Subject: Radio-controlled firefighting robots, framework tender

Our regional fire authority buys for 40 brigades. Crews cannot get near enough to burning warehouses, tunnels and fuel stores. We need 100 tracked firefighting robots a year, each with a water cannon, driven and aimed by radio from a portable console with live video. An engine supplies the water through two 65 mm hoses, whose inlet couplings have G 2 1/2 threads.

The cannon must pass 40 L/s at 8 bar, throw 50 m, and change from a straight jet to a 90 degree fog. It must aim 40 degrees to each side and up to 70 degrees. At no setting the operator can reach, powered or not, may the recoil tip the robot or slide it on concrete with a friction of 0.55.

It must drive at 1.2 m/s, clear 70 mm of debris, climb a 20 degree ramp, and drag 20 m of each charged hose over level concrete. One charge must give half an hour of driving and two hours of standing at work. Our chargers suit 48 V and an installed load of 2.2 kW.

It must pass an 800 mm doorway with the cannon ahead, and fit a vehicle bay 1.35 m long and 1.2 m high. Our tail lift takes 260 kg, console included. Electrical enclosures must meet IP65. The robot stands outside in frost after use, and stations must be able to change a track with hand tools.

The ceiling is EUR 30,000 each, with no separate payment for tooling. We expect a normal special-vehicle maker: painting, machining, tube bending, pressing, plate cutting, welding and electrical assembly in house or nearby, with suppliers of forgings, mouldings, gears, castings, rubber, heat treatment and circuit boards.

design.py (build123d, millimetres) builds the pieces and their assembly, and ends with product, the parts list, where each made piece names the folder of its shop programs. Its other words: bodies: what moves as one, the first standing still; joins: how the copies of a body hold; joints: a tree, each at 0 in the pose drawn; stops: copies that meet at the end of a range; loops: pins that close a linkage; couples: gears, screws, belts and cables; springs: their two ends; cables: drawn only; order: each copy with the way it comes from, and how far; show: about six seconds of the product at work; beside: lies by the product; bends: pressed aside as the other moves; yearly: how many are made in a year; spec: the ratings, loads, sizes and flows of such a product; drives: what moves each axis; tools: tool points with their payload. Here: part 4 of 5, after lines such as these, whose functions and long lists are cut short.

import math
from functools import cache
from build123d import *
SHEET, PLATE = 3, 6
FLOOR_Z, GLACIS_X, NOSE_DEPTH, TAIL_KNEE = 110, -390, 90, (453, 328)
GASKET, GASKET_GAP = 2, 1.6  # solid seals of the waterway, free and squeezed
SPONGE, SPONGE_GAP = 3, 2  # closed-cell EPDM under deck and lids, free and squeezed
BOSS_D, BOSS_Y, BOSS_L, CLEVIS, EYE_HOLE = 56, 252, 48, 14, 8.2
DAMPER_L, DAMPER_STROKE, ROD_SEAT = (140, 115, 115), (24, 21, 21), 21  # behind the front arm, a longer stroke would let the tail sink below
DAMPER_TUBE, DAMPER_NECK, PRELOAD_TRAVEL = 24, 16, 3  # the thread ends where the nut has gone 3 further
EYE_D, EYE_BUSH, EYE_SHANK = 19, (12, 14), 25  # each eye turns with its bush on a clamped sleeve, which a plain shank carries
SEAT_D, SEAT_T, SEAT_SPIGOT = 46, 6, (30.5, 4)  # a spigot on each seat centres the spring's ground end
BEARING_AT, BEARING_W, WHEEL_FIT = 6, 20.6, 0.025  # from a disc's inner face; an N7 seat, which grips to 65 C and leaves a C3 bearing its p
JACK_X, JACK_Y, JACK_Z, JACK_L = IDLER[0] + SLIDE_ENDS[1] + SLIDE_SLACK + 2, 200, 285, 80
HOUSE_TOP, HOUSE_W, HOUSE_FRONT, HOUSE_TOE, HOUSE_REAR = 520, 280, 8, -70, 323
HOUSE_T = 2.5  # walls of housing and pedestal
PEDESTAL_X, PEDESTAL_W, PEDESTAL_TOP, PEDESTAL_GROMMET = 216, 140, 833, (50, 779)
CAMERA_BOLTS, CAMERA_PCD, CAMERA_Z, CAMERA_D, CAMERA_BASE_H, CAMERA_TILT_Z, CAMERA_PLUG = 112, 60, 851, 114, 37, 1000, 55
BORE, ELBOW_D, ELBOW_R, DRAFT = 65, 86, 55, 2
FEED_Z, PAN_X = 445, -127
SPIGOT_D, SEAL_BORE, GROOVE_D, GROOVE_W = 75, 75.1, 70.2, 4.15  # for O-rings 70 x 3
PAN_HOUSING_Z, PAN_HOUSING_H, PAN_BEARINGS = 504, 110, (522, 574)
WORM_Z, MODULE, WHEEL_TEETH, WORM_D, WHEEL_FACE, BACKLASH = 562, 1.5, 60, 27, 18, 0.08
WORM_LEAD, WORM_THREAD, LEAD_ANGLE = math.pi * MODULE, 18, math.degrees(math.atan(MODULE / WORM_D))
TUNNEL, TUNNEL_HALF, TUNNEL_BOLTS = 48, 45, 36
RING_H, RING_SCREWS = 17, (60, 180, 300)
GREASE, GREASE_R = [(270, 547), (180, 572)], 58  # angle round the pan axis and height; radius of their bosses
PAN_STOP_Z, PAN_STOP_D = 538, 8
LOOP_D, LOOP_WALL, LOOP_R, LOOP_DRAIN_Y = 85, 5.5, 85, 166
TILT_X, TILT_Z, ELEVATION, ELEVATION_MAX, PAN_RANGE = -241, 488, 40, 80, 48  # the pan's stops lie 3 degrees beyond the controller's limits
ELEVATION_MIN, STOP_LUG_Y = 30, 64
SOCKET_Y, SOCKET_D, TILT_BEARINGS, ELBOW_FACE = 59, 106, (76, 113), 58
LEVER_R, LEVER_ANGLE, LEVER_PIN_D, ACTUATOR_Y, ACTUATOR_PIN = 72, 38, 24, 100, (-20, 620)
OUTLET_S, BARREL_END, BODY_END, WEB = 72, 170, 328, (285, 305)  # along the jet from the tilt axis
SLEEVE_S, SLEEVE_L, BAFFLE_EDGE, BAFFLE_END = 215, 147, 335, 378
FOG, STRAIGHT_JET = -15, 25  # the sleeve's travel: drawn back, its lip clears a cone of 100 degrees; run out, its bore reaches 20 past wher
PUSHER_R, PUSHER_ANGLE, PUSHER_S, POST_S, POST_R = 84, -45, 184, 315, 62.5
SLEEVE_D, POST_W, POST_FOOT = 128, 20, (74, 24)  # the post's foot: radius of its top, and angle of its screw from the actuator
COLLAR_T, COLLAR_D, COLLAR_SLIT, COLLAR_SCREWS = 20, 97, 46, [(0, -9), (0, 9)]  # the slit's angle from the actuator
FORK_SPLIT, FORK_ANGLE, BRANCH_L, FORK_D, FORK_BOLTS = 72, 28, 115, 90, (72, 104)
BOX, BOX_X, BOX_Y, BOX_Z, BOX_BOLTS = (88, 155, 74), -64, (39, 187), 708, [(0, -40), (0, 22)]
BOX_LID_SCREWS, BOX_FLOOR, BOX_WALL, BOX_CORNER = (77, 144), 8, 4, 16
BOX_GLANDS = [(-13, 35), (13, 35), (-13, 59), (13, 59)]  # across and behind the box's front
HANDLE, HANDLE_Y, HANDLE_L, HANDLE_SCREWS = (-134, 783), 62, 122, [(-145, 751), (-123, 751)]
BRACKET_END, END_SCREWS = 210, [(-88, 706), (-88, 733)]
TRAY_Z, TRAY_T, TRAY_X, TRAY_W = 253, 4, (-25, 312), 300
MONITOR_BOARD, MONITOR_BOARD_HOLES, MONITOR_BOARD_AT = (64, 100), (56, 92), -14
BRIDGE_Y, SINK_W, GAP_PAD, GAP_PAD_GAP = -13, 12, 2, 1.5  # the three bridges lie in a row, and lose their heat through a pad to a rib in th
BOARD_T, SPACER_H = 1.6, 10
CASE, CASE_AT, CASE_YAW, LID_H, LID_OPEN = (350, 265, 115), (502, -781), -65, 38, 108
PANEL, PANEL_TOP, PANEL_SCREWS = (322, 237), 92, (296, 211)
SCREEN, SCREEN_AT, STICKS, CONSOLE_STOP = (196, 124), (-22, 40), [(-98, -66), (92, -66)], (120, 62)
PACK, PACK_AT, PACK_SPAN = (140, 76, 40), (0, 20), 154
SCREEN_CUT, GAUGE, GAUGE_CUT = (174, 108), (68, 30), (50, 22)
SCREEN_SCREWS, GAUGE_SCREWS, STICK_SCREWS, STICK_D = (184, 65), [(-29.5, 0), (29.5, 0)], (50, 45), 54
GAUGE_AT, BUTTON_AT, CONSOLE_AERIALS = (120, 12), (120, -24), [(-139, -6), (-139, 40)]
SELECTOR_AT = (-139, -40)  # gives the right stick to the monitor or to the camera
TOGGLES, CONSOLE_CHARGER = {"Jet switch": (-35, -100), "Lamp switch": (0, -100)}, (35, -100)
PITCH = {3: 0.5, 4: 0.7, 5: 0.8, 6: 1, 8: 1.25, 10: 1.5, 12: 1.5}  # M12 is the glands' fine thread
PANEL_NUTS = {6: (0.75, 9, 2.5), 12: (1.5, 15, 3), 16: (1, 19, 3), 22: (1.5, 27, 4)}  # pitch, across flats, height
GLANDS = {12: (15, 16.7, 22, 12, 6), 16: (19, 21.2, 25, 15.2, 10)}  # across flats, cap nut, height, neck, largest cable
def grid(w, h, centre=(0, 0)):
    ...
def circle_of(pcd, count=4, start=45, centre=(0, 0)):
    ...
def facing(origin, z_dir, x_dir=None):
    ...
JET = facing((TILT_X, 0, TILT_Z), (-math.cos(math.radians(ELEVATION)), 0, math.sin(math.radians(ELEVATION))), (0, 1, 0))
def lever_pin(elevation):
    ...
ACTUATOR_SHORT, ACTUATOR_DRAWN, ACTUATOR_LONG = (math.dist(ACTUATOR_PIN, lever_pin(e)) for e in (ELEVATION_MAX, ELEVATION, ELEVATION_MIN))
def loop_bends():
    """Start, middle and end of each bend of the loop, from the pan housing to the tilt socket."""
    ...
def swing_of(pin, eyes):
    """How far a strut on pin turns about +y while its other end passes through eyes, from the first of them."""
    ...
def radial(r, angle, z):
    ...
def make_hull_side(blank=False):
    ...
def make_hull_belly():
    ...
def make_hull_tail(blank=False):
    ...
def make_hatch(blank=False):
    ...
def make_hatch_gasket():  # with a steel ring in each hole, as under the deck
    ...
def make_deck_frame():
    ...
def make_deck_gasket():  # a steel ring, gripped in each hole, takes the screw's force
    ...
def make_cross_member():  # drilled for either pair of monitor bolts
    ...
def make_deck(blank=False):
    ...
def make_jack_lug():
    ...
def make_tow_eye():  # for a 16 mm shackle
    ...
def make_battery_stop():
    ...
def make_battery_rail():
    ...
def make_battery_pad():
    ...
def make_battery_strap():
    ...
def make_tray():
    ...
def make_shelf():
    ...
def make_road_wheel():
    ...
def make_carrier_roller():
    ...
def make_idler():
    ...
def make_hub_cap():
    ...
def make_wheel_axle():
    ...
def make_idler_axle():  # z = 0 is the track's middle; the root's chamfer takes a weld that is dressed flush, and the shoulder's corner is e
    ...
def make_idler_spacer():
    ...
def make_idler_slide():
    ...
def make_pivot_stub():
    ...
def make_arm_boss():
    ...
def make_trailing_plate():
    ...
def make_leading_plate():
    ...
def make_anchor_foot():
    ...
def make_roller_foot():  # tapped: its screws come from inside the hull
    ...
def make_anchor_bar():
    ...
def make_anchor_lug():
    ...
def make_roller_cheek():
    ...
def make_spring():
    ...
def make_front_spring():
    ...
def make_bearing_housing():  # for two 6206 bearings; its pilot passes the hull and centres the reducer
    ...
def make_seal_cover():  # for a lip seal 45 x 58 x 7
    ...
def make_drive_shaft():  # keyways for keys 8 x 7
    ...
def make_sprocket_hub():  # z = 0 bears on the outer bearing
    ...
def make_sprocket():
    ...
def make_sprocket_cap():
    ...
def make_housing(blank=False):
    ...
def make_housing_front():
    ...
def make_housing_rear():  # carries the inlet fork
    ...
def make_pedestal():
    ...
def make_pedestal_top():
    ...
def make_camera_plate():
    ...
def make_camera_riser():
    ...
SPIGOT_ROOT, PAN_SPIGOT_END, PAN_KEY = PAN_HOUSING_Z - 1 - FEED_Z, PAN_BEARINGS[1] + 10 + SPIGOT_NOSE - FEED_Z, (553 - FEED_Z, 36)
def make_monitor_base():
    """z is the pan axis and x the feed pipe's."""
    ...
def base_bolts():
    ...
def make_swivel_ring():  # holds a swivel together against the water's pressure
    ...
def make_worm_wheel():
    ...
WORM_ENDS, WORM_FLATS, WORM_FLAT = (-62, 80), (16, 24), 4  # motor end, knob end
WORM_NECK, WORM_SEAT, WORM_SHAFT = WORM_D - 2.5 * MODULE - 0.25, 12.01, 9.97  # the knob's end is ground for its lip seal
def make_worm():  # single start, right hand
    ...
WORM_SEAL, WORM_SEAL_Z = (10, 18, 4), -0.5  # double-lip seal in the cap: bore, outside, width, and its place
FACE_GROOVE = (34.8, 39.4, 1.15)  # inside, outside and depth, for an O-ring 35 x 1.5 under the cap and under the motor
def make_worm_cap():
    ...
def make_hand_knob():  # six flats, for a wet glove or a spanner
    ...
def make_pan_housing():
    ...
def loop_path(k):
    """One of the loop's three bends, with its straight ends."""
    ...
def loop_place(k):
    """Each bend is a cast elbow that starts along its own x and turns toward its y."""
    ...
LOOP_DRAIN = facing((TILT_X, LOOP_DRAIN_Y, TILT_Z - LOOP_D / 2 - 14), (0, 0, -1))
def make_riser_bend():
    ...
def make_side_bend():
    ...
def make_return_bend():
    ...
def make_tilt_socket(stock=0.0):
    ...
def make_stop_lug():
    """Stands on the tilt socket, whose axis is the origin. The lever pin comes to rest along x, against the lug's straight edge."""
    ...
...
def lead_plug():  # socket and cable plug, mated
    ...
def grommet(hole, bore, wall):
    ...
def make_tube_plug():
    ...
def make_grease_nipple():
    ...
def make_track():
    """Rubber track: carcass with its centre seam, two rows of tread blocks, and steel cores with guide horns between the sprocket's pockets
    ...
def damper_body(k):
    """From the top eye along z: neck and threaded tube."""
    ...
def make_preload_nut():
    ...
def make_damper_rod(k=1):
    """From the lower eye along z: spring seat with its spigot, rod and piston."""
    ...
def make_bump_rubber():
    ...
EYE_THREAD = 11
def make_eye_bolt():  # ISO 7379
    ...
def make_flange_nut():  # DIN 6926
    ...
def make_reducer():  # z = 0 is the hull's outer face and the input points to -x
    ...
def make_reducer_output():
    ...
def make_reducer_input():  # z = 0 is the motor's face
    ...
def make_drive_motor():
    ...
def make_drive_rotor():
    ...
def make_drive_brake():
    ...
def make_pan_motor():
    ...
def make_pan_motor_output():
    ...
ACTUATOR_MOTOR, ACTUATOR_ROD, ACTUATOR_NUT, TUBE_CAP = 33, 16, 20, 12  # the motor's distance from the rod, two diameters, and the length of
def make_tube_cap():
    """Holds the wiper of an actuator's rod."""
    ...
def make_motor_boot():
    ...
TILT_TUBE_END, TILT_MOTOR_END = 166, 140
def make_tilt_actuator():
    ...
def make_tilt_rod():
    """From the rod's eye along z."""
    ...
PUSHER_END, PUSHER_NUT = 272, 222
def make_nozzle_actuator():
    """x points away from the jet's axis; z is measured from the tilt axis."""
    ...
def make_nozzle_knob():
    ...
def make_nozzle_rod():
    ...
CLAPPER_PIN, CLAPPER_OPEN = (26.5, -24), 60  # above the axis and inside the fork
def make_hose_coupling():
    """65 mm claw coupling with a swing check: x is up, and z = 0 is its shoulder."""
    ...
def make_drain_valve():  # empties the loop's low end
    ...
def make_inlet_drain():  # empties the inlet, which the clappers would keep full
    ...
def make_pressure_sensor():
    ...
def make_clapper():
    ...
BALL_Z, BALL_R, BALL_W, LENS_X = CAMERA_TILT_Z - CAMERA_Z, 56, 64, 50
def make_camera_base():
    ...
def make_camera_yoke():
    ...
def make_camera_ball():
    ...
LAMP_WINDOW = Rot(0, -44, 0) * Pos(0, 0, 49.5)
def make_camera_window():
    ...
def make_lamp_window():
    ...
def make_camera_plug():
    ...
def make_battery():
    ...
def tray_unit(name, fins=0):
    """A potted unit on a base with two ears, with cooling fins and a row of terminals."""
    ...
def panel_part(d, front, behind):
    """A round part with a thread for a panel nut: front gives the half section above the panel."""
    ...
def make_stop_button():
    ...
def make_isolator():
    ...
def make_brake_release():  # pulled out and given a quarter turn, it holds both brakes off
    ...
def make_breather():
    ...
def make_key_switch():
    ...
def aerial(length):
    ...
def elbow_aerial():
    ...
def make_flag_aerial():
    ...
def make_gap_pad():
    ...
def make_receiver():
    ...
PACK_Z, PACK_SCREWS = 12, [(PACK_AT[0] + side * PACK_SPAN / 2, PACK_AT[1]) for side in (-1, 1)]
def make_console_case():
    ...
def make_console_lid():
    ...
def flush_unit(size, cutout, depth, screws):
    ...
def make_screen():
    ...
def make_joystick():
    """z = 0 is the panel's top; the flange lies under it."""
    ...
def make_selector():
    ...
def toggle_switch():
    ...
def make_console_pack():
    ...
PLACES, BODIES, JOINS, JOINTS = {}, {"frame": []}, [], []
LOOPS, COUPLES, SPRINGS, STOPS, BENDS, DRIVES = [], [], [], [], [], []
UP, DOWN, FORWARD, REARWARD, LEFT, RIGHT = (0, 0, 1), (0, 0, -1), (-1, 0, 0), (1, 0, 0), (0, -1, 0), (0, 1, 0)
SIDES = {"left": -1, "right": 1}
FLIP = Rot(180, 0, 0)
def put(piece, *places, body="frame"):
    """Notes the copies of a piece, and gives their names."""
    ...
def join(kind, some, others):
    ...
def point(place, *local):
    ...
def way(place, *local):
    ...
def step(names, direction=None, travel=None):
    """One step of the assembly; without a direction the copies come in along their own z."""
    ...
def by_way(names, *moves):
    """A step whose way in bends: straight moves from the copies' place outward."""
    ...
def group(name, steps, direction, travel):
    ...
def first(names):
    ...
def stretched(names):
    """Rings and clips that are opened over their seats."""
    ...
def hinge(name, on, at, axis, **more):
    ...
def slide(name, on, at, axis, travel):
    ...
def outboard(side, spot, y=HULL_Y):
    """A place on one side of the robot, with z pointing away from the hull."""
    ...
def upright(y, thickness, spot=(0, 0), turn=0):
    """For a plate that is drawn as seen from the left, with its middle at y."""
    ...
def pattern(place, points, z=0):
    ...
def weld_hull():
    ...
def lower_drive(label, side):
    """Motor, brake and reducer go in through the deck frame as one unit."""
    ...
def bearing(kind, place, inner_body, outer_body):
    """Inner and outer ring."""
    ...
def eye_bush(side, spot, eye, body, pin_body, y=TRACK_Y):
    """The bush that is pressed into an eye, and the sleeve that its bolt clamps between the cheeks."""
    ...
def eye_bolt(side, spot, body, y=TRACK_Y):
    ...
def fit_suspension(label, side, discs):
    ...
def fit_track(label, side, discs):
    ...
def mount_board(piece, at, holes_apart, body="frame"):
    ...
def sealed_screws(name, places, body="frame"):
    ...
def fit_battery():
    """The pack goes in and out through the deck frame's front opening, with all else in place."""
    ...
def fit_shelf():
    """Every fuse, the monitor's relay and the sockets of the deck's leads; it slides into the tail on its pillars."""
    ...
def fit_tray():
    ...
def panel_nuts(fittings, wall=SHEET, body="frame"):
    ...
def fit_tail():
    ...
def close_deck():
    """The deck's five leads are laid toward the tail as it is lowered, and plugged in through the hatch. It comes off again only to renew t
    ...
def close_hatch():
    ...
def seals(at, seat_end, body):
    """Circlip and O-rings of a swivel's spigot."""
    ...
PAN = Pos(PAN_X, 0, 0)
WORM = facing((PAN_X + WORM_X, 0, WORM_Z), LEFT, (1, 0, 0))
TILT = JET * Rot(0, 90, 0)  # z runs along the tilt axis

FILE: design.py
SOCKET = facing((TILT_X, SOCKET_Y, TILT_Z), RIGHT, (0, 0, 1)) * Rot(0, 0, 90)
BOXES = [facing((BOX_X, y, BOX_Z), REARWARD, RIGHT) for y in BOX_Y]
PUSHER = JET * Rot(0, 0, PUSHER_ANGLE) * Pos(PUSHER_R, 0, 0)


def weld_loop():
    """TIG-welded all round; the butt seams are ground flush. The finished waterway is tried at 12 bar."""
    housing, socket = put("Pan housing", PAN * Pos(0, 0, PAN_HOUSING_Z), body="pan"), put("Tilt socket", SOCKET, body="pan")
    riser, middle, last = (put(name, loop_place(k), body="pan") for k, name in enumerate(("Riser bend", "Side bend", "Return bend")))
    arch, slope = loop_bends()[:2]
    crown, run = Vector(PAN_X, LOOP_R, arch[0].Z + LOOP_R), slope[0] - arch[2]
    ribs = put("Bracket rib", facing(crown, LEFT, REARWARD), facing(arch[2] + run * 0.7, -run, REARWARD), body="pan")
    bracket = put("Box bracket", facing((BOX_X - PLATE, 0, 0), REARWARD, RIGHT), body="pan")
    lugs = put("Actuator lug", *[upright(ACTUATOR_Y + side * (CLEVIS + PLATE) / 2, PLATE) for side in (-1, 1)], body="pan")
    handle = put("Handle lug", upright(HANDLE_Y + 4, 8), body="pan")
    join("weld", riser, housing + middle + ribs[:1] + handle)
    join("weld", middle, last + ribs[1:])
    drain, tab = put("Drain socket", LOOP_DRAIN, body="pan"), put("Bracket tab", upright(BRACKET_END - PLATE / 2, PLATE), body="pan")
    join("weld", last, socket + drain)
    join("weld", bracket, ribs + lugs + tab)
    stop = put("Stop lug", upright(STOP_LUG_Y, PLATE, (TILT_X, TILT_Z), 180 - ELEVATION_MIN - LEVER_ANGLE), body="pan")
    join("weld", socket, stop)
    return [first(riser), step(middle, tuple(run.normalized()), 30), step(last, tuple(loop_path(2)[0] % 0), 30), step(housing, DOWN, 60), step(socket, LEFT, 30), step(drain, travel=30),
            step(ribs, REARWARD, 60), step(handle, UP, 60), step(bracket, REARWARD), step(lugs, REARWARD), step(tab, UP), step(stop, UP, 40)]


def fit_pan():
    """Here and on the tilt axis the outer part is warmed to 80 C, and then slips over its bearings."""
    base = put("Monitor base", PAN * Pos(0, 0, FEED_Z))
    bolts = [PAN * Pos(0, 0, FEED_Z) * place for place in base_bolts()]
    bands = put("Socket band", *[facing((PAN_X + ELBOW_R + x, 0, FEED_Z), REARWARD) for x in (26, 38)])
    ring_at = PAN * Pos(0, 0, PAN_BEARINGS[0] - RING_H)
    ring = put("Swivel ring", ring_at, body="pan")
    low, high = (bearing("6815", PAN * Pos(0, 0, z), "frame", "pan") for z in PAN_BEARINGS)
    wheel_key, wheel = put("Key 8x4x36", PAN * Pos(SPIGOT_D / 2 - 2.2, 0, FEED_Z + PAN_KEY[0])), put("Worm wheel", PAN * Pos(0, 0, PAN_BEARINGS[0] + 10))
    clip, rings = seals(PAN, PAN_BEARINGS[1] + 10, "frame")
    join("press", base, low[:1] + high[:1] + bands)
    join("press", ["Pan housing-1"], low[1:] + high[1:])
    join("snap", base, clip)
    hinge("pan", "frame", point(PAN, 0, 0, WORM_Z), UP, range=[-PAN_RANGE, PAN_RANGE])
    steps = group("monitor base", [first(base), step(bands, REARWARD, 60)], FORWARD, 120)
    steps += [step(put("Countersunk screw M10x80", *bolts[:2])), step(put("Countersunk screw M10x40", *bolts[2:]), travel=45)]
    steps += [step(ring, travel=110), step(low), step(wheel_key, REARWARD, 10), step(wheel), step(high), step(clip), stretched(rings), *group("loop", weld_loop(), UP, 120)]
    steps += [step(put("Button screw M6x16", ring_at * radial(57, a, RING_H / 2), body="pan"), travel=18) for a in RING_SCREWS]
    steps += [step(put("Grease nipple", PAN * radial(GREASE_R, a, z), body="pan"), travel=12) for a, z in GREASE]
    stop = put("Button screw M8x12", PAN * radial(55, 180, PAN_STOP_Z), body="pan")
    STOPS.extend({"joint": "pan", "at": side * PAN_RANGE, "between": stop + wheel} for side in (-1, 1))
    steps += [step(stop, travel=14), step(put("Drain valve", LOOP_DRAIN, body="pan"), travel=14)]
    worm = put("Worm", WORM, body="worm")
    near, far = bearing("6201", WORM * Pos(0, 0, 32), "worm", "pan"), bearing("6201", WORM * Pos(0, 0, -42), "worm", "pan")
    left, right = WORM * Pos(0, 0, TUNNEL_HALF), WORM * FLIP * Pos(0, 0, TUNNEL_HALF)
    motor = put("Pan motor", right, body="pan") + put("Pan motor output", right, body="worm")
    knob = WORM * Pos(0, 0, WORM_ENDS[1] - 28)
    join("press", worm, near[:1] + far[:1])
    join("press", ["Pan housing-1"], near[1:] + far[1:])
    hinge("worm", "pan", point(WORM), LEFT)
    COUPLES.append({"follows": "worm", "drive": "pan", "ratio": -WHEEL_TEETH, "between": [worm[0], wheel[0]]})
    DRIVES.append({"joint": "pan", "by": motor, "rated": 40, "peak": 47, "speed": 24})
    screws = lambda at: step(put("Cap screw M4x12", *pattern(at, grid(TUNNEL_BOLTS, TUNNEL_BOLTS), 6), body="pan"), travel=15)
    steps += [{**step(worm, LEFT, 110), "lead": WORM_LEAD, "at": point(WORM)}, step(near, LEFT, 60), step(far, RIGHT, 40)]
    cap, lip = put("Worm cap", left, body="pan"), put("Worm seal", left * Pos(0, 0, WORM_SEAL_Z), body="pan")
    join("press", cap, lip)
    face_seal = lambda at: step(put("O-ring 35x1.5", at * Pos(0, 0, FACE_GROOVE[2] / 2), body="pan"), way(at, 0, 0, -1), 10)
    steps += [*group("worm cap", [first(cap), step(lip, RIGHT, 15), face_seal(left)], LEFT, 45), screws(left), *group("pan motor", [first(motor), face_seal(right)], RIGHT, 22),
              screws(right), step(put("Hand knob", knob, body="worm"), travel=40), step(put("Set screw M5x8", knob * radial(WORM_FLAT + 8, 0, 10), body="worm"), travel=12)]
    return steps


def fit_tilt():
    elbow = put("Outlet elbow", JET, body="tilt")
    ring = put("Swivel ring", SOCKET, body="pan")
    near, far = (bearing("6815", TILT * Pos(0, 0, y), "tilt", "pan") for y in TILT_BEARINGS)
    between = TILT * Pos(0, 0, TILT_BEARINGS[0] + 10)
    spacers = put("Tilt spacer", between, body="tilt") + put("Outer spacer", between, body="pan")
    clip, rings = seals(TILT, TILT_BEARINGS[1] + 10, "tilt")
    join("press", elbow, near[:1] + far[:1])
    join("press", ["Tilt socket-1"], near[1:] + far[1:])
    join("snap", elbow, clip)
    hinge("tilt", "pan", point(JET), RIGHT, range=[ELEVATION_MIN - ELEVATION, ELEVATION_MAX - ELEVATION])
    steps = group("outlet", [first(elbow), step(ring), step(near), step(spacers), step(far), step(clip), stretched(rings)], LEFT, 90)
    steps += [step(put("Button screw M6x12", SOCKET * radial(SOCKET_D / 2, a, RING_H / 2), body="pan"), travel=14) for a in RING_SCREWS]
    pin, eye = (Vector(x, ACTUATOR_Y, z) for x, z in (ACTUATOR_PIN, lever_pin(ELEVATION)))
    along = (eye - pin).normalized()
    case, rod = facing(pin, along, Vector(RIGHT).cross(along)), facing(eye, -along, along.cross(Vector(RIGHT)))
    actuator = put("Tilt actuator", case, body="actuator") + put("Tilt rod", rod, body="actuator rod")
    hinge("actuator", "pan", point(case), RIGHT, range=swing_of(ACTUATOR_PIN, [lever_pin(e) for e in (ELEVATION, *range(ELEVATION_MIN, ELEVATION_MAX + 1))]))
    slide("actuator rod", "actuator", point(rod), way(case), (ACTUATOR_SHORT - ACTUATOR_DRAWN, ACTUATOR_LONG - ACTUATOR_DRAWN))
    LOOPS.append({"between": ["actuator rod", "tilt"], "at": point(rod), "axis": list(RIGHT)})
    DRIVES.append({"joint": "tilt", "by": actuator, "rated": 47, "peak": 65, "speed": 10})  # on the shortest lever, at full elevation
    lever = outboard(1, lever_pin(ELEVATION), ELBOW_FACE)
    end = PIN_SHOULDER + CLEVIS
    stud, caps = put("Lever pin", lever, body="tilt"), put("Tilt tube cap", case * Pos(0, 0, TILT_TUBE_END), body="actuator") + put("Tilt motor boot", case * Pos(0, ACTUATOR_MOTOR, TILT_MOTOR_END), body="actuator")
    STOPS.append({"joint": "tilt", "at": ELEVATION_MIN - ELEVATION, "between": stud + ["Stop lug-1"]})
    steps += [{"group": "actuator", "steps": [first(actuator + caps), step(stud, LEFT, 40), *eye_bush(1, ACTUATOR_PIN, actuator[0], "actuator", "pan", ACTUATOR_Y)]},
              by_way(["@actuator"], (-30, 0, 14), (-40, 0, -7), (-180, 0, 0))]
    steps += [*eye_bolt(1, ACTUATOR_PIN, "pan", ACTUATOR_Y),
              step(put("Washer M8", lever * Pos(0, 0, end), body="tilt"), travel=20), step(put("Cap screw M8x70", lever * Pos(0, 0, end + 1.6), body="tilt"), travel=72)]
    return steps

def fit_nozzle():
    """Sleeve and collar turn freely on the body until the collar is clamped, wherever the threads have come to rest."""
    along, back, clocked = way(JET), way(JET, 0, 0, -1), JET * Rot(0, 0, PUSHER_ANGLE)
    barrel, body = put("Nozzle barrel", JET, body="tilt"), put("Nozzle body", JET, body="tilt")
    gaskets = put("Waterway gasket", *[JET * Pos(0, 0, s) for s in (OUTLET_S + 18 + GASKET_GAP / 2, BARREL_END - 18 - GASKET_GAP / 2)], body="tilt")
    collar_at = clocked * Pos(0, 0, BARREL_END)
    collar, ring = put("Actuator collar", collar_at, body="tilt"), put("O-ring 83x3", JET * Pos(0, 0, NOZZLE_SEAL + GROOVE_W / 2), body="tilt")
    actuator = put("Nozzle actuator", PUSHER, body="tilt") + put("Nozzle rod", PUSHER, body="sleeve")
    post = JET * radial(POST_R, PUSHER_ANGLE, POST_S)
    eye = post * Pos(0, 0, POST_L + 12)
    join("clamp", collar, body)
    slide("sleeve", "tilt", point(JET, 0, 0, SLEEVE_S), along, (FOG, STRAIGHT_JET))
    DRIVES.append({"joint": "sleeve", "by": actuator, "rated": 1200, "peak": 1500, "speed": 6})  # turning the water into a straight jet takes 570 N, and friction up to 400 more
    steps = [first(barrel), step(gaskets[:1], back, 30), step(gaskets[1:], along, 30), step(body, along, 30), step(collar, along, 170), step(put("Cap screw M5x20", collar_at * COLLAR_EAR, body="tilt"), travel=24),
             stretched(ring), step(put("Nozzle sleeve", clocked, body="sleeve"), along, 120),
             step(put("Baffle", JET, body="tilt")), step(put("Cap screw M10x90", JET * Pos(0, 0, BAFFLE_END + 3), body="tilt"), travel=100),
             step(put("Sleeve post", clocked * Pos(0, 0, POST_S - POST_W / 2), body="sleeve"), way(post)), step(put("Cap screw M5x20", clocked * radial(*POST_FOOT, POST_S), body="sleeve")),
             step(actuator + put("Nozzle knob", PUSHER, body="tilt") + put("Nozzle tube cap", PUSHER * Pos(0, 0, PUSHER_END), body="tilt"), way(post)),
             step(put("Cap screw M5x35", *pattern(collar_at * COLLAR_TOP, COLLAR_SCREWS, 24.5), body="tilt")),
             step(put("Washer M8", eye, body="sleeve")), step(put("Cap screw M8x40", eye * Pos(0, 0, 1.6), body="sleeve"))]
    return group("nozzle", steps, along, 60)


def fit_boxes():
    steps = []
    for at, box, inside, ways_in in zip(BOXES, ("Driver box", "Receiver box"), ("Monitor board", "Receiver"), (["Gland"] * 4, ["Monitor plug", "Gland"])):
        shell = put(box, at, body="pan")
        fitting = put("Key switch", at * KEY_PLACE, body="pan") if box == "Driver box" else put("Box aerial", at * AERIAL_PLACE, body="pan")
        entries = [put(name, at * facing((x, -BOX[1] / 2, z), (0, -1, 0)), body="pan")[0] for name, (x, z) in zip(ways_in, BOX_GLANDS)]
        steps += group(box, [first(shell), step(entries, travel=20), step(fitting, travel=30),
                             step(panel_nuts(fitting, BOX_WALL, "pan"), travel=22)], REARWARD, 30)
        if box == "Driver box":
            pad = put("Gap pad", at * Pos(0, SINK_Y, SINK_TOP + (GAP_PAD_GAP - GAP_PAD) / 2), body="pan")
            join("glue", shell, pad)
            steps.append(step(pad, travel=65))
        steps += [*sealed_screws("Button screw M6x16", pattern(at, BOX_BOLTS, BOX_FLOOR), "pan"), *mount_board(inside, at * Pos(0, MONITOR_BOARD_AT, BOX_FLOOR), MONITOR_BOARD_HOLES, "pan"),
                  step(put("Lid gasket", at * Pos(0, 0, BOX[2] + (SPONGE_GAP - SPONGE) / 2), body="pan"), travel=20), step(put("Box lid", at * Pos(0, 0, BOX[2] + SPONGE_GAP), body="pan"), travel=20),
                  step(put("Button screw M4x12", *pattern(at, grid(*BOX_LID_SCREWS), BOX[2] + SPONGE_GAP + SHEET), body="pan"), travel=15)]
    steps += [step(put("End plate", upright(BRACKET_END + SHEET / 2, SHEET), body="pan"), RIGHT, 30),
              step(put("Button screw M6x10", *[outboard(1, spot, BRACKET_END + SHEET) for spot in END_SCREWS], body="pan"), travel=20)]
    face = lambda spot: outboard(-1, spot, PLATE - HANDLE_Y)
    handle = [first(put("Handle plate", upright(HANDLE_Y - PLATE / 2, PLATE), body="pan")), step(put("Handle", outboard(1, HANDLE, HANDLE_Y), body="pan")), step(put("Button screw M8x20", face(HANDLE), body="pan"))]
    return steps + group("handle", handle, UP, 60) + [step(put("Button screw M6x14", *map(face, HANDLE_SCREWS), body="pan"), travel=20)]


FORK = Pos(HOUSE_REAR, 0, FEED_Z)
MOUTHS = [FORK * branch * Pos(0, 0, BRANCH_L) for branch in BRANCHES]


def fit_inlet():
    at = facing((FEED_ENDS[0], 0, FEED_Z), REARWARD)
    rings = put("O-ring 70x3", *[at * Pos(0, 0, z) for start in FEED_SEALS for z in (start + GROOVE_W / 2, FEED_L - start - GROOVE_W / 2)])
    steps = group("feed pipe", [first(put("Feed pipe", at)), stretched(rings)], REARWARD, 420)
    steps += group("fork", [first(put("Inlet fork", FORK)), step(put("Inlet drain", FORK * DRAIN), travel=20), step(put("Pressure sensor", FORK * SENSOR), travel=20)], REARWARD, 90)
    steps += [step(put("Cap screw M8x20", *[FORK * facing((FORK_FLANGE, y, z), REARWARD) for y, z in grid(*FORK_BOLTS)]), travel=22)]
    for label, mouth in zip(SIDES, MOUTHS):
        coupling = put("Hose coupling", mouth) + put("Clapper", mouth, body=f"{label} clapper")
        hinge(f"{label} clapper", "frame", point(mouth, CLAPPER_PIN[0], 0, CLAPPER_PIN[1]), way(mouth, 0, -1, 0), range=[0, CLAPPER_OPEN], holds_by="load")
        steps += [{"put": put("Coupling seal", mouth * Pos(0, 0, -18 - GASKET_GAP / 2)), "from": way(mouth), "travel": 30}, step(coupling, travel=40)]
    return steps


CAMERA = Pos(PEDESTAL_X, 0, CAMERA_Z)


def fit_camera():
    plate, ball = Pos(PEDESTAL_X, 0, PEDESTAL_TOP), CAMERA * Pos(0, 0, BALL_Z)
    base, yoke, eye = put("Camera base", CAMERA), put("Camera yoke", CAMERA, body="camera pan"), put("Camera ball", ball, body="camera tilt")
    glass = put("Camera window", ball * facing((3 - LENS_X, 0, 0), FORWARD), body="camera tilt") + put("Lamp window", ball * LAMP_WINDOW, body="camera tilt")
    plug = put("Camera plug", CAMERA * radial(CAMERA_D / 2 + 3, CAMERA_PLUG, 13))
    hinge("camera pan", "frame", point(CAMERA), UP)
    hinge("camera tilt", "camera pan", point(ball), RIGHT, range=[-15, 90])
    DRIVES.extend([{"joint": "camera pan", "by": base + yoke, "rated": 0.8, "peak": 1, "speed": 60}, {"joint": "camera tilt", "by": yoke + eye, "rated": 0.5, "peak": 0.7, "speed": 40}])
    steps = [first(base + yoke + eye + glass + plug), step(put("Camera riser", plate * Pos(0, 0, SHEET)), DOWN), step(put("Camera plate", plate), DOWN),
             step(put("Button screw M5x25", *pattern(plate * FLIP, circle_of(CAMERA_PCD))))]
    return group("camera", steps, UP, 60) + [by_way(put("Flange screw M6x12", plate * Pos(x, y, SHEET)), (0, 0, 13), (x, 0, 0)) for x, y in grid(CAMERA_BOLTS, CAMERA_BOLTS)]


CONSOLE = Pos(*CASE_AT, 0) * Rot(0, 0, CASE_YAW)


def build_console():
    _, depth, height = CASE
    lid = CONSOLE * Pos(0, depth / 2 + 4, height) * Rot(-LID_OPEN, 0, 0) * Rot(0, 180, 0) * Pos(0, -depth / 2 - 4, -LID_H)
    case, pack = put("Console case", CONSOLE) + put("Console lid", lid), put("Console pack", CONSOLE * Pos(*PACK_AT, PACK_Z))
    top = CONSOLE * Pos(0, 0, PANEL_TOP)
    panel = put("Console panel", top * Pos(0, 0, -SHEET))
    flush = put("Screen", top * Pos(*SCREEN_AT)) + put("Battery gauge", top * Pos(*GAUGE_AT))
    sticks = put("Joystick", *pattern(top, STICKS))
    round_ones = put("Stop button", top * Pos(*CONSOLE_STOP)) + put("Power button", top * Pos(*BUTTON_AT)) + put("Selector", top * Pos(*SELECTOR_AT))
    round_ones += put("Console socket", top * Pos(*CONSOLE_CHARGER)) + [put(name, top * Pos(*spot))[0] for name, spot in TOGGLES.items()]
    round_ones += put("Console aerial", top * Pos(*CONSOLE_AERIALS[0])) + put("Video aerial", top * Pos(*CONSOLE_AERIALS[1]))
    steps = [first(case), step(pack, UP, 130), step(put("Cap screw M4x10", *pattern(CONSOLE, PACK_SCREWS, PACK_Z + 3)), travel=130)]
    steps += group("console panel", [first(panel), step(flush + round_ones), step(panel_nuts(round_ones)), step(sticks, DOWN),
                                     step(put("Button screw M3x8", *pattern(top, BEZEL_SCREWS, 4), *[place for stick in STICKS for place in pattern(top, grid(*STICK_SCREWS, stick))]))], UP, 100)
    return group("console", steps + [step(put("Button screw M4x12", *pattern(top, grid(*PANEL_SCREWS))))], UP, 100)


ORDER, DISCS = weld_hull(), {label: [] for label in SIDES}
for label, side in SIDES.items():
    ORDER += fit_suspension(label, side, DISCS[label])
ORDER += fit_tail() + fit_shelf()
for label, side in SIDES.items():
    ORDER += lower_drive(label, side)
for label, side in SIDES.items():
    ORDER += fit_track(label, side, DISCS[label])
ORDER += fit_tray() + fit_battery() + close_deck() + close_hatch() + fit_pan() + fit_tilt() + fit_nozzle() + fit_boxes() + fit_inlet() + fit_camera()
ORDER += build_console()


def copies(piece, shape):
    return [place * shape for place in PLACES[piece]]


if __name__ == "__main__":
    assembly = Compound(children=[
        *copies("Hull belly", make_hull_belly()),  # Hull belly
        *copies("Hull side", make_hull_side()),  # Hull side
        *copies("Hull tail", make_hull_tail()),  # Hull tail
        *copies("Blind nut M5", make_blind_nut()),  # Blind nut M5
        *copies("Hatch", make_hatch()),  # Hatch
        *copies("Hatch gasket", make_hatch_gasket()),  # Hatch gasket
        *copies("Button screw M5x12", screw("ISO7380", 5, 12)),  # Button screw M5x12
        *copies("Deck frame", make_deck_frame()),  # Deck frame
        *copies("Cross member", make_cross_member()),  # Cross member
        *copies("Battery rail", make_battery_rail()),  # Battery rail
        *copies("Jack lug", make_jack_lug()),  # Jack lug
        *copies("Battery stop", make_battery_stop()),  # Battery stop
        *copies("Tow eye", make_tow_eye()),  # Tow eye
        *copies("Nut M10", nut(10, 16, 8.4)),  # Nut M10
        *copies("Anchor foot", make_anchor_foot()),  # Anchor foot
        *copies("Anchor bar", make_anchor_bar()),  # Anchor bar
        *copies("Anchor lug", make_anchor_lug()),  # Anchor lug
        *copies("Tube plug", make_tube_plug()),  # Tube plug
        *copies("Cap screw M6x14", screw("ISO4762", 6, 14)),  # Cap screw M6x14
        *copies("Roller foot", make_roller_foot()),  # Roller foot
        *copies("Roller cheek", make_roller_cheek()),  # Roller cheek
        *copies("Wheel axle", make_wheel_axle()),  # Wheel axle
        *copies("Carrier roller", make_carrier_roller()),  # Carrier roller
        *copies("Inner ring 3204", inner_ring(20, 29, BEARING_W)),  # Inner ring 3204
        *copies("Outer ring 3204", outer_ring(29.1, 40, 47, BEARING_W)),  # Outer ring 3204
        *copies("Bore circlip", circlip(41, 49.4, 1.75)),  # Bore circlip
        *copies("End washer", ring(8.4, 28, 2.5)),  # End washer
        *copies("Button screw M8x16", screw("ISO7380", 8, 16)),  # Button screw M8x16
        *copies("Hub cap", make_hub_cap()),  # Hub cap
        *copies("Button screw M4x10", screw("ISO7380", 4, 10)),  # Button screw M4x10
        *copies("Cap screw M6x12", screw("ISO4762", 6, 12)),  # Cap screw M6x12
        *copies("Idler slide", make_idler_slide()),  # Idler slide
        *copies("Idler axle", make_idler_axle()),  # Idler axle
        *copies("Washer M10", ring(10.5, 20, 2)),  # Washer M10
        *copies("Hex bolt M10x30", screw("ISO4017", 10, 30)),  # Hex bolt M10x30
        *copies("Hex bolt M8x80", screw("ISO4017", 8, JACK_L)),  # Hex bolt M8x80
        *copies("Nut M8", nut(8, 13, 6.8)),  # Nut M8
        *copies("Idler", make_idler()),  # Idler
        *copies("Inner ring 3205", inner_ring(25, 34, BEARING_W)),  # Inner ring 3205
        *copies("Outer ring 3205", outer_ring(34.1, 45, 52, BEARING_W)),  # Outer ring 3205
        *copies("Idler circlip", circlip(45.5, 54.9, 2)),  # Idler circlip
        *copies("Idler washer", ring(8.4, 32, 2.5)),  # Idler washer
        *copies("Pivot stub", make_pivot_stub()),  # Pivot stub
        *copies("Pivot seal", make_pivot_seal()),  # Pivot seal
        *copies("Arm boss", make_arm_boss()),  # Arm boss
        *copies("Leading plate", make_leading_plate()),  # Leading plate
        *copies("Pivot bush", round_part([(20, -16), (24.06, -16, 0.4), (24.06, 0), (30, 0), (30, 2), (20, 2)])),  # Pivot bush
        *copies("Road wheel", make_road_wheel()),  # Road wheel
        *copies("Damper", damper_body(1)),  # Damper
        *copies("Damper rod", make_damper_rod()),  # Damper rod
        *copies("Front damper", damper_body(0)),  # Front damper
        *copies("Front damper rod", make_damper_rod(0)),  # Front damper rod
        *copies("Bump rubber", make_bump_rubber()),  # Bump rubber
        *copies("Front bump rubber", make_bump_rubber()),  # Front bump rubber
        *copies("Spring", make_spring()),  # Spring
        *copies("Front spring", make_front_spring()),  # Front spring
        *copies("Preload nut", make_preload_nut()),  # Preload nut
        *copies("Eye bush", ring(EYE_BUSH[0] + 0.06, EYE_BUSH[1] + 0.04, EYE_BUSH[0])),  # Eye bush
        *copies("Eye sleeve", round_part([(8.05, 0, 0.3), (EYE_BUSH[0], 0, 0.3), (EYE_BUSH[0], CLEVIS, 0.3), (8.05, CLEVIS, 0.3)])),  # Eye sleeve
        *copies("Eye bolt", make_eye_bolt()),  # Eye bolt
        *copies("Lock nut M6", make_flange_nut()),  # Lock nut M6
        *copies("Idler spacer", make_idler_spacer()),  # Idler spacer
        *copies("Trailing plate", make_trailing_plate()),  # Trailing plate
        *copies("Stop button", make_stop_button()),  # Stop button
        *copies("Isolator", make_isolator()),  # Isolator
        *copies("Brake release", make_brake_release()),  # Brake release
        *copies("Charge socket", panel_part(22, [(32, 0), (32, 16, 2), (0, 16)], 26)),  # Charge socket
        *copies("Tail aerial", elbow_aerial()),  # Tail aerial
        *copies("Pedestal aerial", elbow_aerial()),  # Pedestal aerial
        *copies("Breather", make_breather()),  # Breather
        *copies("Panel nut M22", nut(22, *PANEL_NUTS[22][1:])),  # Panel nut M22
        *copies("Panel nut M6", nut(6, *PANEL_NUTS[6][1:])),  # Panel nut M6
        *copies("Panel nut M12", nut(12, *PANEL_NUTS[12][1:])),  # Panel nut M12
        *copies("Battery pad", make_battery_pad()),  # Battery pad
        *copies("Battery", make_battery()),  # Battery
        *copies("Battery strap", make_battery_strap()),  # Battery strap
        *copies("Cap screw M6x10", screw("ISO4762", 6, 10)),  # Cap screw M6x10
        *copies("Reducer", make_reducer()),  # Reducer
        *copies("Reducer output", make_reducer_output()),  # Reducer output
        *copies("Reducer input", make_reducer_input()),  # Reducer input
        *copies("Drive motor", make_drive_motor()),  # Drive motor
        *copies("Drive rotor", make_drive_rotor()),  # Drive rotor
        *copies("Drive brake", make_drive_brake()),  # Drive brake
        *copies("Cap screw M6x20", screw("ISO4762", 6, 20)),  # Cap screw M6x20
        *copies("Cap screw M5x50", screw("ISO4762", 5, 50)),  # Cap screw M5x50
        *copies("Bearing housing", make_bearing_housing()),  # Bearing housing
        *copies("Drive shaft", make_drive_shaft()),  # Drive shaft
        *copies("Inner ring 6206", ring(30, 46, 16)),  # Inner ring 6206
        *copies("Outer ring 6206", ring(46.1, 62, 16)),  # Outer ring 6206
        *copies("Key 8x7x63", key(63, 7)),  # Key 8x7x63
        *copies("Key 8x7x28", key(36, 7, 8)),  # Key 8x7x28
        *copies("Seal cover", make_seal_cover()),  # Seal cover
        *copies("Shaft seal", ring(45, 58, 7)),  # Shaft seal
        *copies("Sprocket hub", make_sprocket_hub()),  # Sprocket hub
        *copies("Sprocket", make_sprocket()),  # Sprocket
        *copies("Cap screw M10x30", screw("ISO4762", 10, 30)),  # Cap screw M10x30
        *copies("Button screw M5x20", screw("ISO7380", 5, 20)),  # Button screw M5x20
        *copies("Shaft washer", ring(10.5, 40, 3)),  # Shaft washer
        *copies("Hex bolt M10x20", screw("ISO4017", 10, 20)),  # Hex bolt M10x20
        *copies("Sprocket cap", make_sprocket_cap()),  # Sprocket cap
        *copies("Button screw M8x30", screw("ISO7380", 8, 30)),  # Button screw M8x30
        *copies("Track", make_track()),  # Track
        *copies("Pillar", hex_spacer(13, TRAY_Z - FLOOR_Z - SHEET, 6)),  # Pillar
        *copies("Bonded seal", ring(6.7, 11, 1)),  # Bonded seal
        *copies("Button screw M6x14", screw("ISO7380", 6, 14)),  # Button screw M6x14
        *copies("Tray", make_tray()),  # Tray
        *copies("Motor driver", tray_unit("Motor driver", 9)),  # Motor driver
        *copies("Converter 24 V", tray_unit("Converter 24 V", 8)),  # Converter 24 V
        *copies("Converter 12 V", tray_unit("Converter 12 V", 7)),  # Converter 12 V
        *copies("Radio", tray_unit("Radio", 6)),  # Radio
        *copies("Contactor", tray_unit("Contactor")),  # Contactor
        *copies("Fuse holder", tray_unit("Fuse holder")),  # Fuse holder
        *copies("Branch fuse", tray_unit("Branch fuse")),  # Branch fuse
        *copies("Shelf", make_shelf()),  # Shelf
        *copies("Logic converter", tray_unit("Logic converter", 7)),  # Logic converter
        *copies("Monitor relay", tray_unit("Monitor relay")),  # Monitor relay
        *copies("Monitor fuse", tray_unit("Monitor fuse")),  # Monitor fuse
        *copies("Receiver fuse", tray_unit("Receiver fuse")),  # Receiver fuse
        *copies("Stop plug", lead_plug()),  # Stop plug
        *copies("Video plug", lead_plug()),  # Video plug
        *copies("Camera lead plug", lead_plug()),  # Camera lead plug
        *copies("Sensor plug", lead_plug()),  # Sensor plug
        *copies("Cap screw M4x8", screw("ISO4762", 4, 8)),  # Cap screw M4x8
        *copies("Board spacer", hex_spacer(5.5, SPACER_H, 3, 5)),  # Board spacer
        *copies("Main board", make_main_board()),  # Main board
        *copies("Cap screw M3x8", screw("ISO4762", 3, 8)),  # Cap screw M3x8
        *copies("Deck", make_deck()),  # Deck
        *copies("Housing", make_housing()),  # Housing
        *copies("Housing front", make_housing_front()),  # Housing front
        *copies("Housing rear", make_housing_rear()),  # Housing rear
        *copies("Pedestal", make_pedestal()),  # Pedestal
        *copies("Pedestal top", make_pedestal_top()),  # Pedestal top
        *copies("Camera gland", gland(16)),  # Camera gland
        *copies("Gland nut M12", nut(12, 17, 4)),  # Gland nut M12
        *copies("Gland nut M16", nut(16, 22, 4)),  # Gland nut M16
        *copies("Pedestal grommet", grommet(12, 7, HOUSE_T)),  # Pedestal grommet
        *copies("Deck gasket", make_deck_gasket()),  # Deck gasket
        *copies("Gasket ring", ring(6.4, 10, SPONGE_GAP)),  # Gasket ring
        *copies("Flange screw M6x12", make_flange_screw()),  # Flange screw M6x12
        *copies("Button screw M6x12", screw("ISO7380", 6, 12)),  # Button screw M6x12
        *copies("Monitor base", make_monitor_base()),  # Monitor base
        *copies("Socket band", ring(94, 102, 9)),  # Socket band
        *copies("Swivel ring", make_swivel_ring()),  # Swivel ring
        *copies("Inner ring 6815", ring(75, 84, 10)),  # Inner ring 6815
        *copies("Outer ring 6815", outer_ring(84.1, 89.5, 95, 10)),  # Outer ring 6815
        *copies("Key 8x4x36", key(36, 4)),  # Key 8x4x36
        *copies("Worm wheel", make_worm_wheel()),  # Worm wheel
        *copies("Spigot circlip", make_spigot_circlip()),  # Spigot circlip
        *copies("O-ring 70x3", o_ring(70, 3)),  # O-ring 70x3
        *copies("Countersunk screw M10x80", screw("ISO10642", 10, 80)),  # Countersunk screw M10x80
        *copies("Countersunk screw M10x40", screw("ISO10642", 10, 40)),  # Countersunk screw M10x40
        *copies("Pan housing", make_pan_housing()),  # Pan housing
        *copies("Tilt socket", make_tilt_socket()),  # Tilt socket
        *copies("Riser bend", make_riser_bend()),  # Riser bend
        *copies("Side bend", make_side_bend()),  # Side bend
        *copies("Return bend", make_return_bend()),  # Return bend
        *copies("Drain socket", round_part([(12, -18), (17.9, -18, 0.5), (17.9, -14), (32, -14), (32, 0, 2), (12, 0)])),  # Drain socket
        *copies("Bracket rib", make_bracket_rib()),  # Bracket rib
        *copies("Box bracket", make_box_bracket()),  # Box bracket
        *copies("Bracket tab", make_bracket_tab()),  # Bracket tab
        *copies("End plate", make_end_plate()),  # End plate
        *copies("Actuator lug", make_actuator_lug()),  # Actuator lug
        *copies("Handle lug", make_handle_lug()),  # Handle lug
        *copies("Button screw M6x16", screw("ISO7380", 6, 16)),  # Button screw M6x16
        *copies("Grease nipple", make_grease_nipple()),  # Grease nipple
        *copies("Button screw M8x12", screw("ISO7380", 8, 12)),  # Button screw M8x12
        *copies("Worm", make_worm()),  # Worm
        *copies("Inner ring 6201", ring(12, 18.4, 10)),  # Inner ring 6201
        *copies("Outer ring 6201", outer_ring(18.5, 25.5, 32, 10)),  # Outer ring 6201
        *copies("Pan motor", make_pan_motor()),  # Pan motor
        *copies("Pan motor output", make_pan_motor_output()),  # Pan motor output
        *copies("Worm cap", make_worm_cap()),  # Worm cap
        *copies("Worm seal", ring(WORM_SHAFT, *WORM_SEAL[1:])),  # Worm seal
        *copies("O-ring 35x1.5", o_ring(35, 1.5)),  # O-ring 35x1.5
        *copies("Cap screw M4x12", screw("ISO4762", 4, 12)),  # Cap screw M4x12
        *copies("Hand knob", make_hand_knob()),  # Hand knob
        *copies("Set screw M5x8", screw("ISO4026", 5, 8)),  # Set screw M5x8
        *copies("Outlet elbow", make_outlet_elbow()),  # Outlet elbow
        *copies("Tilt spacer", make_tilt_spacer()),  # Tilt spacer
        *copies("Outer spacer", make_outer_spacer()),  # Outer spacer
        *copies("Tilt actuator", make_tilt_actuator()),  # Tilt actuator
        *copies("Tilt rod", make_tilt_rod()),  # Tilt rod
        *copies("Tilt tube cap", make_tube_cap()),  # Tilt tube cap
        *copies("Tilt motor boot", make_motor_boot()),  # Tilt motor boot
        *copies("Stop lug", make_stop_lug()),  # Stop lug
        *copies("Lever pin", make_lever_pin()),  # Lever pin
        *copies("Washer M8", ring(8.4, 16, 1.6)),  # Washer M8
        *copies("Cap screw M8x70", screw("ISO4762", 8, 70)),  # Cap screw M8x70
        *copies("Nozzle barrel", make_nozzle_barrel()),  # Nozzle barrel
        *copies("Nozzle body", make_nozzle_body()),  # Nozzle body
        *copies("Waterway gasket", make_waterway_gasket()),  # Waterway gasket
        *copies("O-ring 83x3", o_ring(83, 3)),  # O-ring 83x3
        *copies("Nozzle actuator", make_nozzle_actuator()),  # Nozzle actuator
        *copies("Nozzle rod", make_nozzle_rod()),  # Nozzle rod
        *copies("Nozzle sleeve", make_nozzle_sleeve()),  # Nozzle sleeve
        *copies("Baffle", make_baffle()),  # Baffle
        *copies("Cap screw M10x90", screw("ISO4762", 10, 90)),  # Cap screw M10x90
        *copies("Sleeve post", make_sleeve_post()),  # Sleeve post
        *copies("Nozzle knob", make_nozzle_knob()),  # Nozzle knob
        *copies("Nozzle tube cap", make_tube_cap()),  # Nozzle tube cap
        *copies("Actuator collar", make_actuator_collar()),  # Actuator collar
        *copies("Cap screw M5x20", screw("ISO4762", 5, 20)),  # Cap screw M5x20
        *copies("Cap screw M5x35", screw("ISO4762", 5, 35)),  # Cap screw M5x35
        *copies("Cap screw M8x40", screw("ISO4762", 8, 40)),  # Cap screw M8x40
        *copies("Driver box", make_driver_box()),  # Driver box
        *copies("Key switch", make_key_switch()),  # Key switch
        *copies("Gland", gland(12)),  # Gland
        *copies("Panel nut M16", nut(16, *PANEL_NUTS[16][1:])),  # Panel nut M16
        *copies("Monitor board", make_monitor_board()),  # Monitor board
        *copies("Gap pad", make_gap_pad()),  # Gap pad
        *copies("Lid gasket", make_lid_gasket()),  # Lid gasket
        *copies("Box lid", make_box_lid()),  # Box lid
        *copies("Button screw M4x12", screw("ISO7380", 4, 12)),  # Button screw M4x12
        *copies("Receiver box", make_receiver_box()),  # Receiver box
        *copies("Box aerial", aerial(76)),  # Box aerial
        *copies("Monitor plug", lead_plug()),  # Monitor plug
        *copies("Receiver", make_receiver()),  # Receiver
        *copies("Handle plate", make_handle_plate()),  # Handle plate
        *copies("Handle", make_handle()),  # Handle
        *copies("Button screw M8x20", screw("ISO7380", 8, 20)),  # Button screw M8x20
        *copies("Feed pipe", make_feed_pipe()),  # Feed pipe
        *copies("Inlet fork", make_inlet_fork()),  # Inlet fork
        *copies("Drain valve", make_drain_valve()),  # Drain valve
        *copies("Inlet drain", make_inlet_drain()),  # Inlet drain
        *copies("Pressure sensor", make_pressure_sensor()),  # Pressure sensor
        *copies("Cap screw M8x20", screw("ISO4762", 8, 20)),  # Cap screw M8x20
        *copies("Hose coupling", make_hose_coupling()),  # Hose coupling
        *copies("Clapper", make_clapper()),  # Clapper
        *copies("Coupling seal", make_coupling_seal()),  # Coupling seal
        *copies("Camera base", make_camera_base()),  # Camera base
        *copies("Camera yoke", make_camera_yoke()),  # Camera yoke
        *copies("Camera ball", make_camera_ball()),  # Camera ball
        *copies("Camera window", make_camera_window()),  # Camera window
        *copies("Lamp window", make_lamp_window()),  # Lamp window
        *copies("Camera plug", make_camera_plug()),  # Camera plug
        *copies("Camera riser", make_camera_riser()),  # Camera riser
        *copies("Camera plate", make_camera_plate()),  # Camera plate
        *copies("Button screw M5x25", screw("ISO7380", 5, 25)),  # Button screw M5x25
        *copies("Button screw M6x10", screw("ISO7380", 6, 10)),  # Button screw M6x10
        *copies("Console case", make_console_case()),  # Console case
        *copies("Console lid", make_console_lid()),  # Console lid
        *copies("Console pack", make_console_pack()),  # Console pack
        *copies("Console panel", make_console_panel()),  # Console panel
        *copies("Screen", make_screen()),  # Screen
        *copies("Battery gauge", flush_unit(GAUGE, GAUGE_CUT, 14, GAUGE_SCREWS)),  # Battery gauge
        *copies("Joystick", make_joystick()),  # Joystick
        *copies("Power button", panel_part(16, [(19, 0), (19, 2), (14, 2), (14, 4, 0.5), (0, 4)], 22)),  # Power button
        *copies("Console aerial", aerial(96)),  # Console aerial
        *copies("Video aerial", make_flag_aerial()),  # Video aerial
        *copies("Cap screw M4x10", screw("ISO4762", 4, 10)),  # Cap screw M4x10
        *copies("Selector", make_selector()),  # Selector
        *copies("Jet switch", toggle_switch()),  # Jet switch
        *copies("Lamp switch", toggle_switch()),  # Lamp switch
        *copies("Console socket", panel_part(12, [(17, 0), (17, 6, 1.5), (0, 6)], 16)),  # Console socket
        *copies("Button screw M3x8", screw("ISO7380", 3, 8)),  # Button screw M3x8
    ])

RED, BLACK, GREY, DARK = "#d01820 paint", "black paint", "#85878c anodised aluminium", "#1c1d20 anodised aluminium"
MILD, STRUCTURAL, C45, STAINLESS, ALUMINIUM = "mild steel S235", "structural steel S355", "steel C45", "stainless steel 304", "aluminium 6061-T6"
SCREW_STANDARDS = {"Cap screw": "ISO4762", "Button screw": "ISO7380", "Countersunk screw": "ISO10642", "Hex bolt": "ISO4017", "Set screw": "ISO4026"}


def made(material, finish, *names):
    return {name: {"folder": name.lower().replace(" ", "_"), "material": material, "finish": finish} for name in names}


def bought(what, finish, grams, material="steel", **more):
    return {"bought": what, "finish": finish, "material": material, "grams": grams, **more}


def thread(d, place, length, male=False, pitch=None):
    return {"male": male, "d": d, "pitch": pitch or PITCH[d], "from": point(place), "to": point(place, 0, 0, -length)}


DAMPER_NAME = [f"coil-over damper, {length} between eyes, {stroke} stroke, 1500 N at 0.7 m/s, with polyurethane bump rubber" for length, stroke in zip(DAMPER_L, DAMPER_STROKE)]
PRELOAD_THREAD = thread(DAMPER_TUBE, Pos(0, 0, DAMPER_NECK) * FLIP, SEAT_T + SEAT_SPIGOT[1] + PRELOAD_TRAVEL, True, 1.5)
TILT_ACTUATOR = "sealed linear actuator 24 V 40 W, 1000 N, 57 stroke, 199 closed, with potentiometer and end switches"
NOZZLE_ACTUATOR = "sealed linear actuator 24 V 40 W, 1200 N, 40 stroke, with potentiometer, end switches and hand knob"
PIECES = {
    **made(STRUCTURAL, RED, "Hull side", "Hull belly", "Deck frame", "Cross member", "Tow eye"),
    **made(MILD, RED, "Hull tail", "Battery rail", "Battery stop", "Jack lug", "Deck", "Housing", "Housing front", "Housing rear", "Pedestal", "Pedestal top"),
    **made(MILD, BLACK, "Anchor bar", "Anchor lug", "Roller cheek", "Camera plate", "Handle plate", "End plate"),
    **made(MILD, "zinc steel", "Battery strap", "Idler spacer"),
    **made(STRUCTURAL, BLACK, "Anchor foot", "Roller foot", "Arm boss", "Trailing plate", "Leading plate", "Wheel axle", "Idler axle", "Idler slide"),
    **made(C45, "zinc steel", "Sprocket", "Sprocket hub"),
    **made(C45, "blackened steel", "Drive shaft"),
    **made("stainless steel 420", "stainless steel", "Worm"),
    **made(C45, BLACK, "Pivot stub"),
    **made("spring steel", BLACK, "Spring", "Front spring"),

    **made(ALUMINIUM, "aluminium", "Road wheel", "Carrier roller", "Idler", "Hub cap", "Tray", "Shelf", "Tilt spacer", "Outer spacer"),
    **made(ALUMINIUM, DARK, "Bearing housing", "Seal cover", "Sprocket cap", "Camera riser", "Worm cap", "Hand knob", "Handle", "Console panel"),
    **made(ALUMINIUM, GREY, "Nozzle barrel", "Nozzle body", "Nozzle sleeve", "Baffle", "Sleeve post", "Actuator collar"),
    **made(ALUMINIUM, "#d01820 anodised aluminium", "Feed pipe"),
    **made(ALUMINIUM, RED, "Driver box", "Receiver box", "Box lid", "Hatch"),
    **made("aluminium A356", RED, "Monitor base", "Outlet elbow", "Inlet fork"),
    **made(STAINLESS, RED, "Pan housing", "Riser bend", "Side bend", "Return bend", "Tilt socket", "Box bracket", "Bracket rib", "Bracket tab", "Actuator lug", "Handle lug", "Stop lug"),
    **made(STAINLESS, "stainless steel", "Swivel ring", "Lever pin"),
    **made("phosphor bronze", "bronze", "Worm wheel"),
    **made("rubber EPDM", "black rubber", "Waterway gasket", "Coupling seal"),
    **made("foam", "black rubber", "Deck gasket", "Hatch gasket", "Lid gasket", "Battery pad"),
    **made("FR4", "green", "Main board", "Monitor board"),
    **{name: {"bought": f"{SCREW_STANDARDS[name.rpartition(' ')[0]]} {name.rpartition(' ')[2]}", "finish": "stainless steel"} for name in PLACES if name.rpartition(" ")[0] in SCREW_STANDARDS},
    **{f"Gland nut M{d}": bought(f"gland lock nut M{d} x 1.5", "black plastic", 1, "PA6", threads=[thread(d, Pos(0, 0, 4), 4, pitch=1.5)]) for d in GLANDS},
    **{f"Panel nut M{d}": bought(f"panel nut M{d} x {pitch}", "brass", round(0.0085 * high * (0.866 * across**2 - 0.785 * d**2), 1), "brass", threads=[thread(d, Pos(0, 0, high), high, pitch=pitch)])
       for d, (pitch, across, high) in PANEL_NUTS.items()},
    "Nut M8": {"bought": "ISO4032 M8"},
    "Nut M10": {"bought": "ISO4032 M10"},
    "Blind nut M5": bought("closed-end self-clinching nut M5", "stainless steel", 3, "stainless steel", threads=[thread(5, Pos(0, 0, 6), 7.4)]),
    "Flange screw M6x12": bought("flanged button head screw ISO 7380-2 M6 x 12", "stainless steel", 4.3, "stainless steel", threads=[thread(6, Pos(), 12, True)]),
    "Lock nut M6": bought("flanged nylon-insert nut DIN 6926 M6, class 10, zinc flake", "zinc steel", 4, threads=[thread(6, Pos(0, 0, 9), 9)]),
    "Eye bolt": bought("shoulder screw ISO 7379 8 x 25, M6, class 12.9, zinc flake", "zinc steel", 17, threads=[thread(6, Pos(0, 0, -EYE_SHANK), EYE_THREAD, True)]),
    "Eye sleeve": bought("hardened and ground stainless sleeve 8 x 12 x 14", "stainless steel", 7, "stainless steel 420"),
    "Eye bush": bought("PTFE-lined bronze bush 12 x 14 x 12", "bronze", 4, "bronze"),
    "Washer M8": {"bought": "ISO7089 M8"},
    "Washer M10": {"bought": "ISO7089 M10"},
    "Gland": {"bought": "GLAND M12", "finish": "black plastic"},
    "Camera gland": {"bought": "GLAND M16", "finish": "black plastic"},
    "O-ring 35x1.5": {"bought": "ORING 35x1.5", "material": "rubber NBR"},
    "O-ring 70x3": {"bought": "ORING 70x3", "material": "rubber NBR"},
    "O-ring 83x3": {"bought": "ORING 83x3", "material": "rubber NBR"},
    "Inner ring 3204": bought("sealed double-row angular contact ball bearing 3204-2RS C3, 20 x 47 x 20.6", "steel", 55),
    "Outer ring 3204": bought("sealed double-row angular contact ball bearing 3204-2RS C3, 20 x 47 x 20.6", "steel", 105),
    "Inner ring 3205": bought("sealed double-row angular contact ball bearing 3205-2RS C3, 25 x 52 x 20.6", "steel", 65),
    "Outer ring 3205": bought("sealed double-row angular contact ball bearing 3205-2RS C3, 25 x 52 x 20.6", "steel", 115),
    "Inner ring 6201": bought("sealed stainless ball bearing 6201-2RS, 12 x 32 x 10", "steel", 13, "stainless steel"),
    "Outer ring 6201": bought("sealed stainless ball bearing 6201-2RS, 12 x 32 x 10", "steel", 24, "stainless steel"),
    "Inner ring 6206": bought("sealed ball bearing 6206, 30 x 62 x 16", "steel", 80),
    "Outer ring 6206": bought("sealed ball bearing 6206, 30 x 62 x 16", "steel", 120),
    "Inner ring 6815": bought("sealed stainless ball bearing 6815, 75 x 95 x 10", "steel", 65, "stainless steel"),
    "Outer ring 6815": bought("sealed stainless ball bearing 6815, 75 x 95 x 10", "steel", 85, "stainless steel"),
    "Bore circlip": bought("circlip DIN 472, 47 x 1.75", "blackened steel", 7, "spring steel", flexible=True),
    "Idler circlip": bought("circlip DIN 472, 52 x 2", "blackened steel", 8, "spring steel", flexible=True),
    "Spigot circlip": bought("stainless circlip DIN 471, 75 x 2.5", "steel", 25, "stainless spring steel 301", flexible=True),
    "Key 8x7x63": bought("parallel key DIN 6885 A 8 x 7 x 63", "steel", 27),
    "Key 8x7x28": bought("parallel key DIN 6885 AB 8 x 7 x 28", "steel", 12),
    "Key 8x4x36": bought("low parallel key 8 x 4 x 36", "steel", 9, "stainless steel"),
    "Gasket ring": bought("spacer ring 6.4 x 10 x 2", "stainless steel", 0.7, "stainless steel"),
    "Bonded seal": bought("bonded sealing washer M6, 6.7 x 11 x 1", "zinc steel", 0.4),
    "Shaft seal": bought("double-lip shaft seal 45 x 58 x 7", "black rubber", 14, "rubber NBR"),
    "Worm seal": bought("double-lip shaft seal 10 x 18 x 4 with stainless spring", "black rubber", 2, "rubber NBR"),
    "Shaft washer": bought("washer 10.5 x 40 x 3", "zinc steel", 28),
    "End washer": bought("washer 8.4 x 28 x 2.5", "zinc steel", 11),
    "Idler washer": bought("washer 8.4 x 32 x 2.5", "zinc steel", 15),
    "Pivot seal": bought("V-ring seal for a 36 mm shaft", "black rubber", 3, "rubber NBR"),
    "Pivot bush": bought("flanged bronze bush 20 x 24 x 18", "bronze", 22, "sintered bronze"),
    "Tube plug": bought("ribbed end plug for square tube 30 x 30 x 4", "black plastic", 6, "HDPE"),
    "Grease nipple": bought("grease nipple M6", RED, 3, threads=[thread(6, Pos(), 5, True)]),
    "Pillar": bought("hexagon spacer M6 x 140", "aluminium", 55, "aluminium", threads=[thread(6, Pos(0, 0, TRAY_Z - FLOOR_Z - SHEET), 15), thread(6, FLIP, 15)]),
    "Board spacer": bought("hexagon spacer M3 x 10, male and female", "brass", 2, "brass", threads=[thread(3, Pos(0, 0, SPACER_H), 7.5), thread(3, Pos(), 5, True)]),
    "Pedestal grommet": bought("sealing grommet for a 12 mm hole", "black rubber", 1, "rubber EPDM"),
    "Socket band": bought("rubber guard band 94 x 4 x 9", "black rubber", 10, "rubber EPDM"),
    "Track": bought("flame-retardant rubber track belt 150 x 70 x 36 links, with steel cores", "#3a3b3f rubber", 14000, "rubber"),
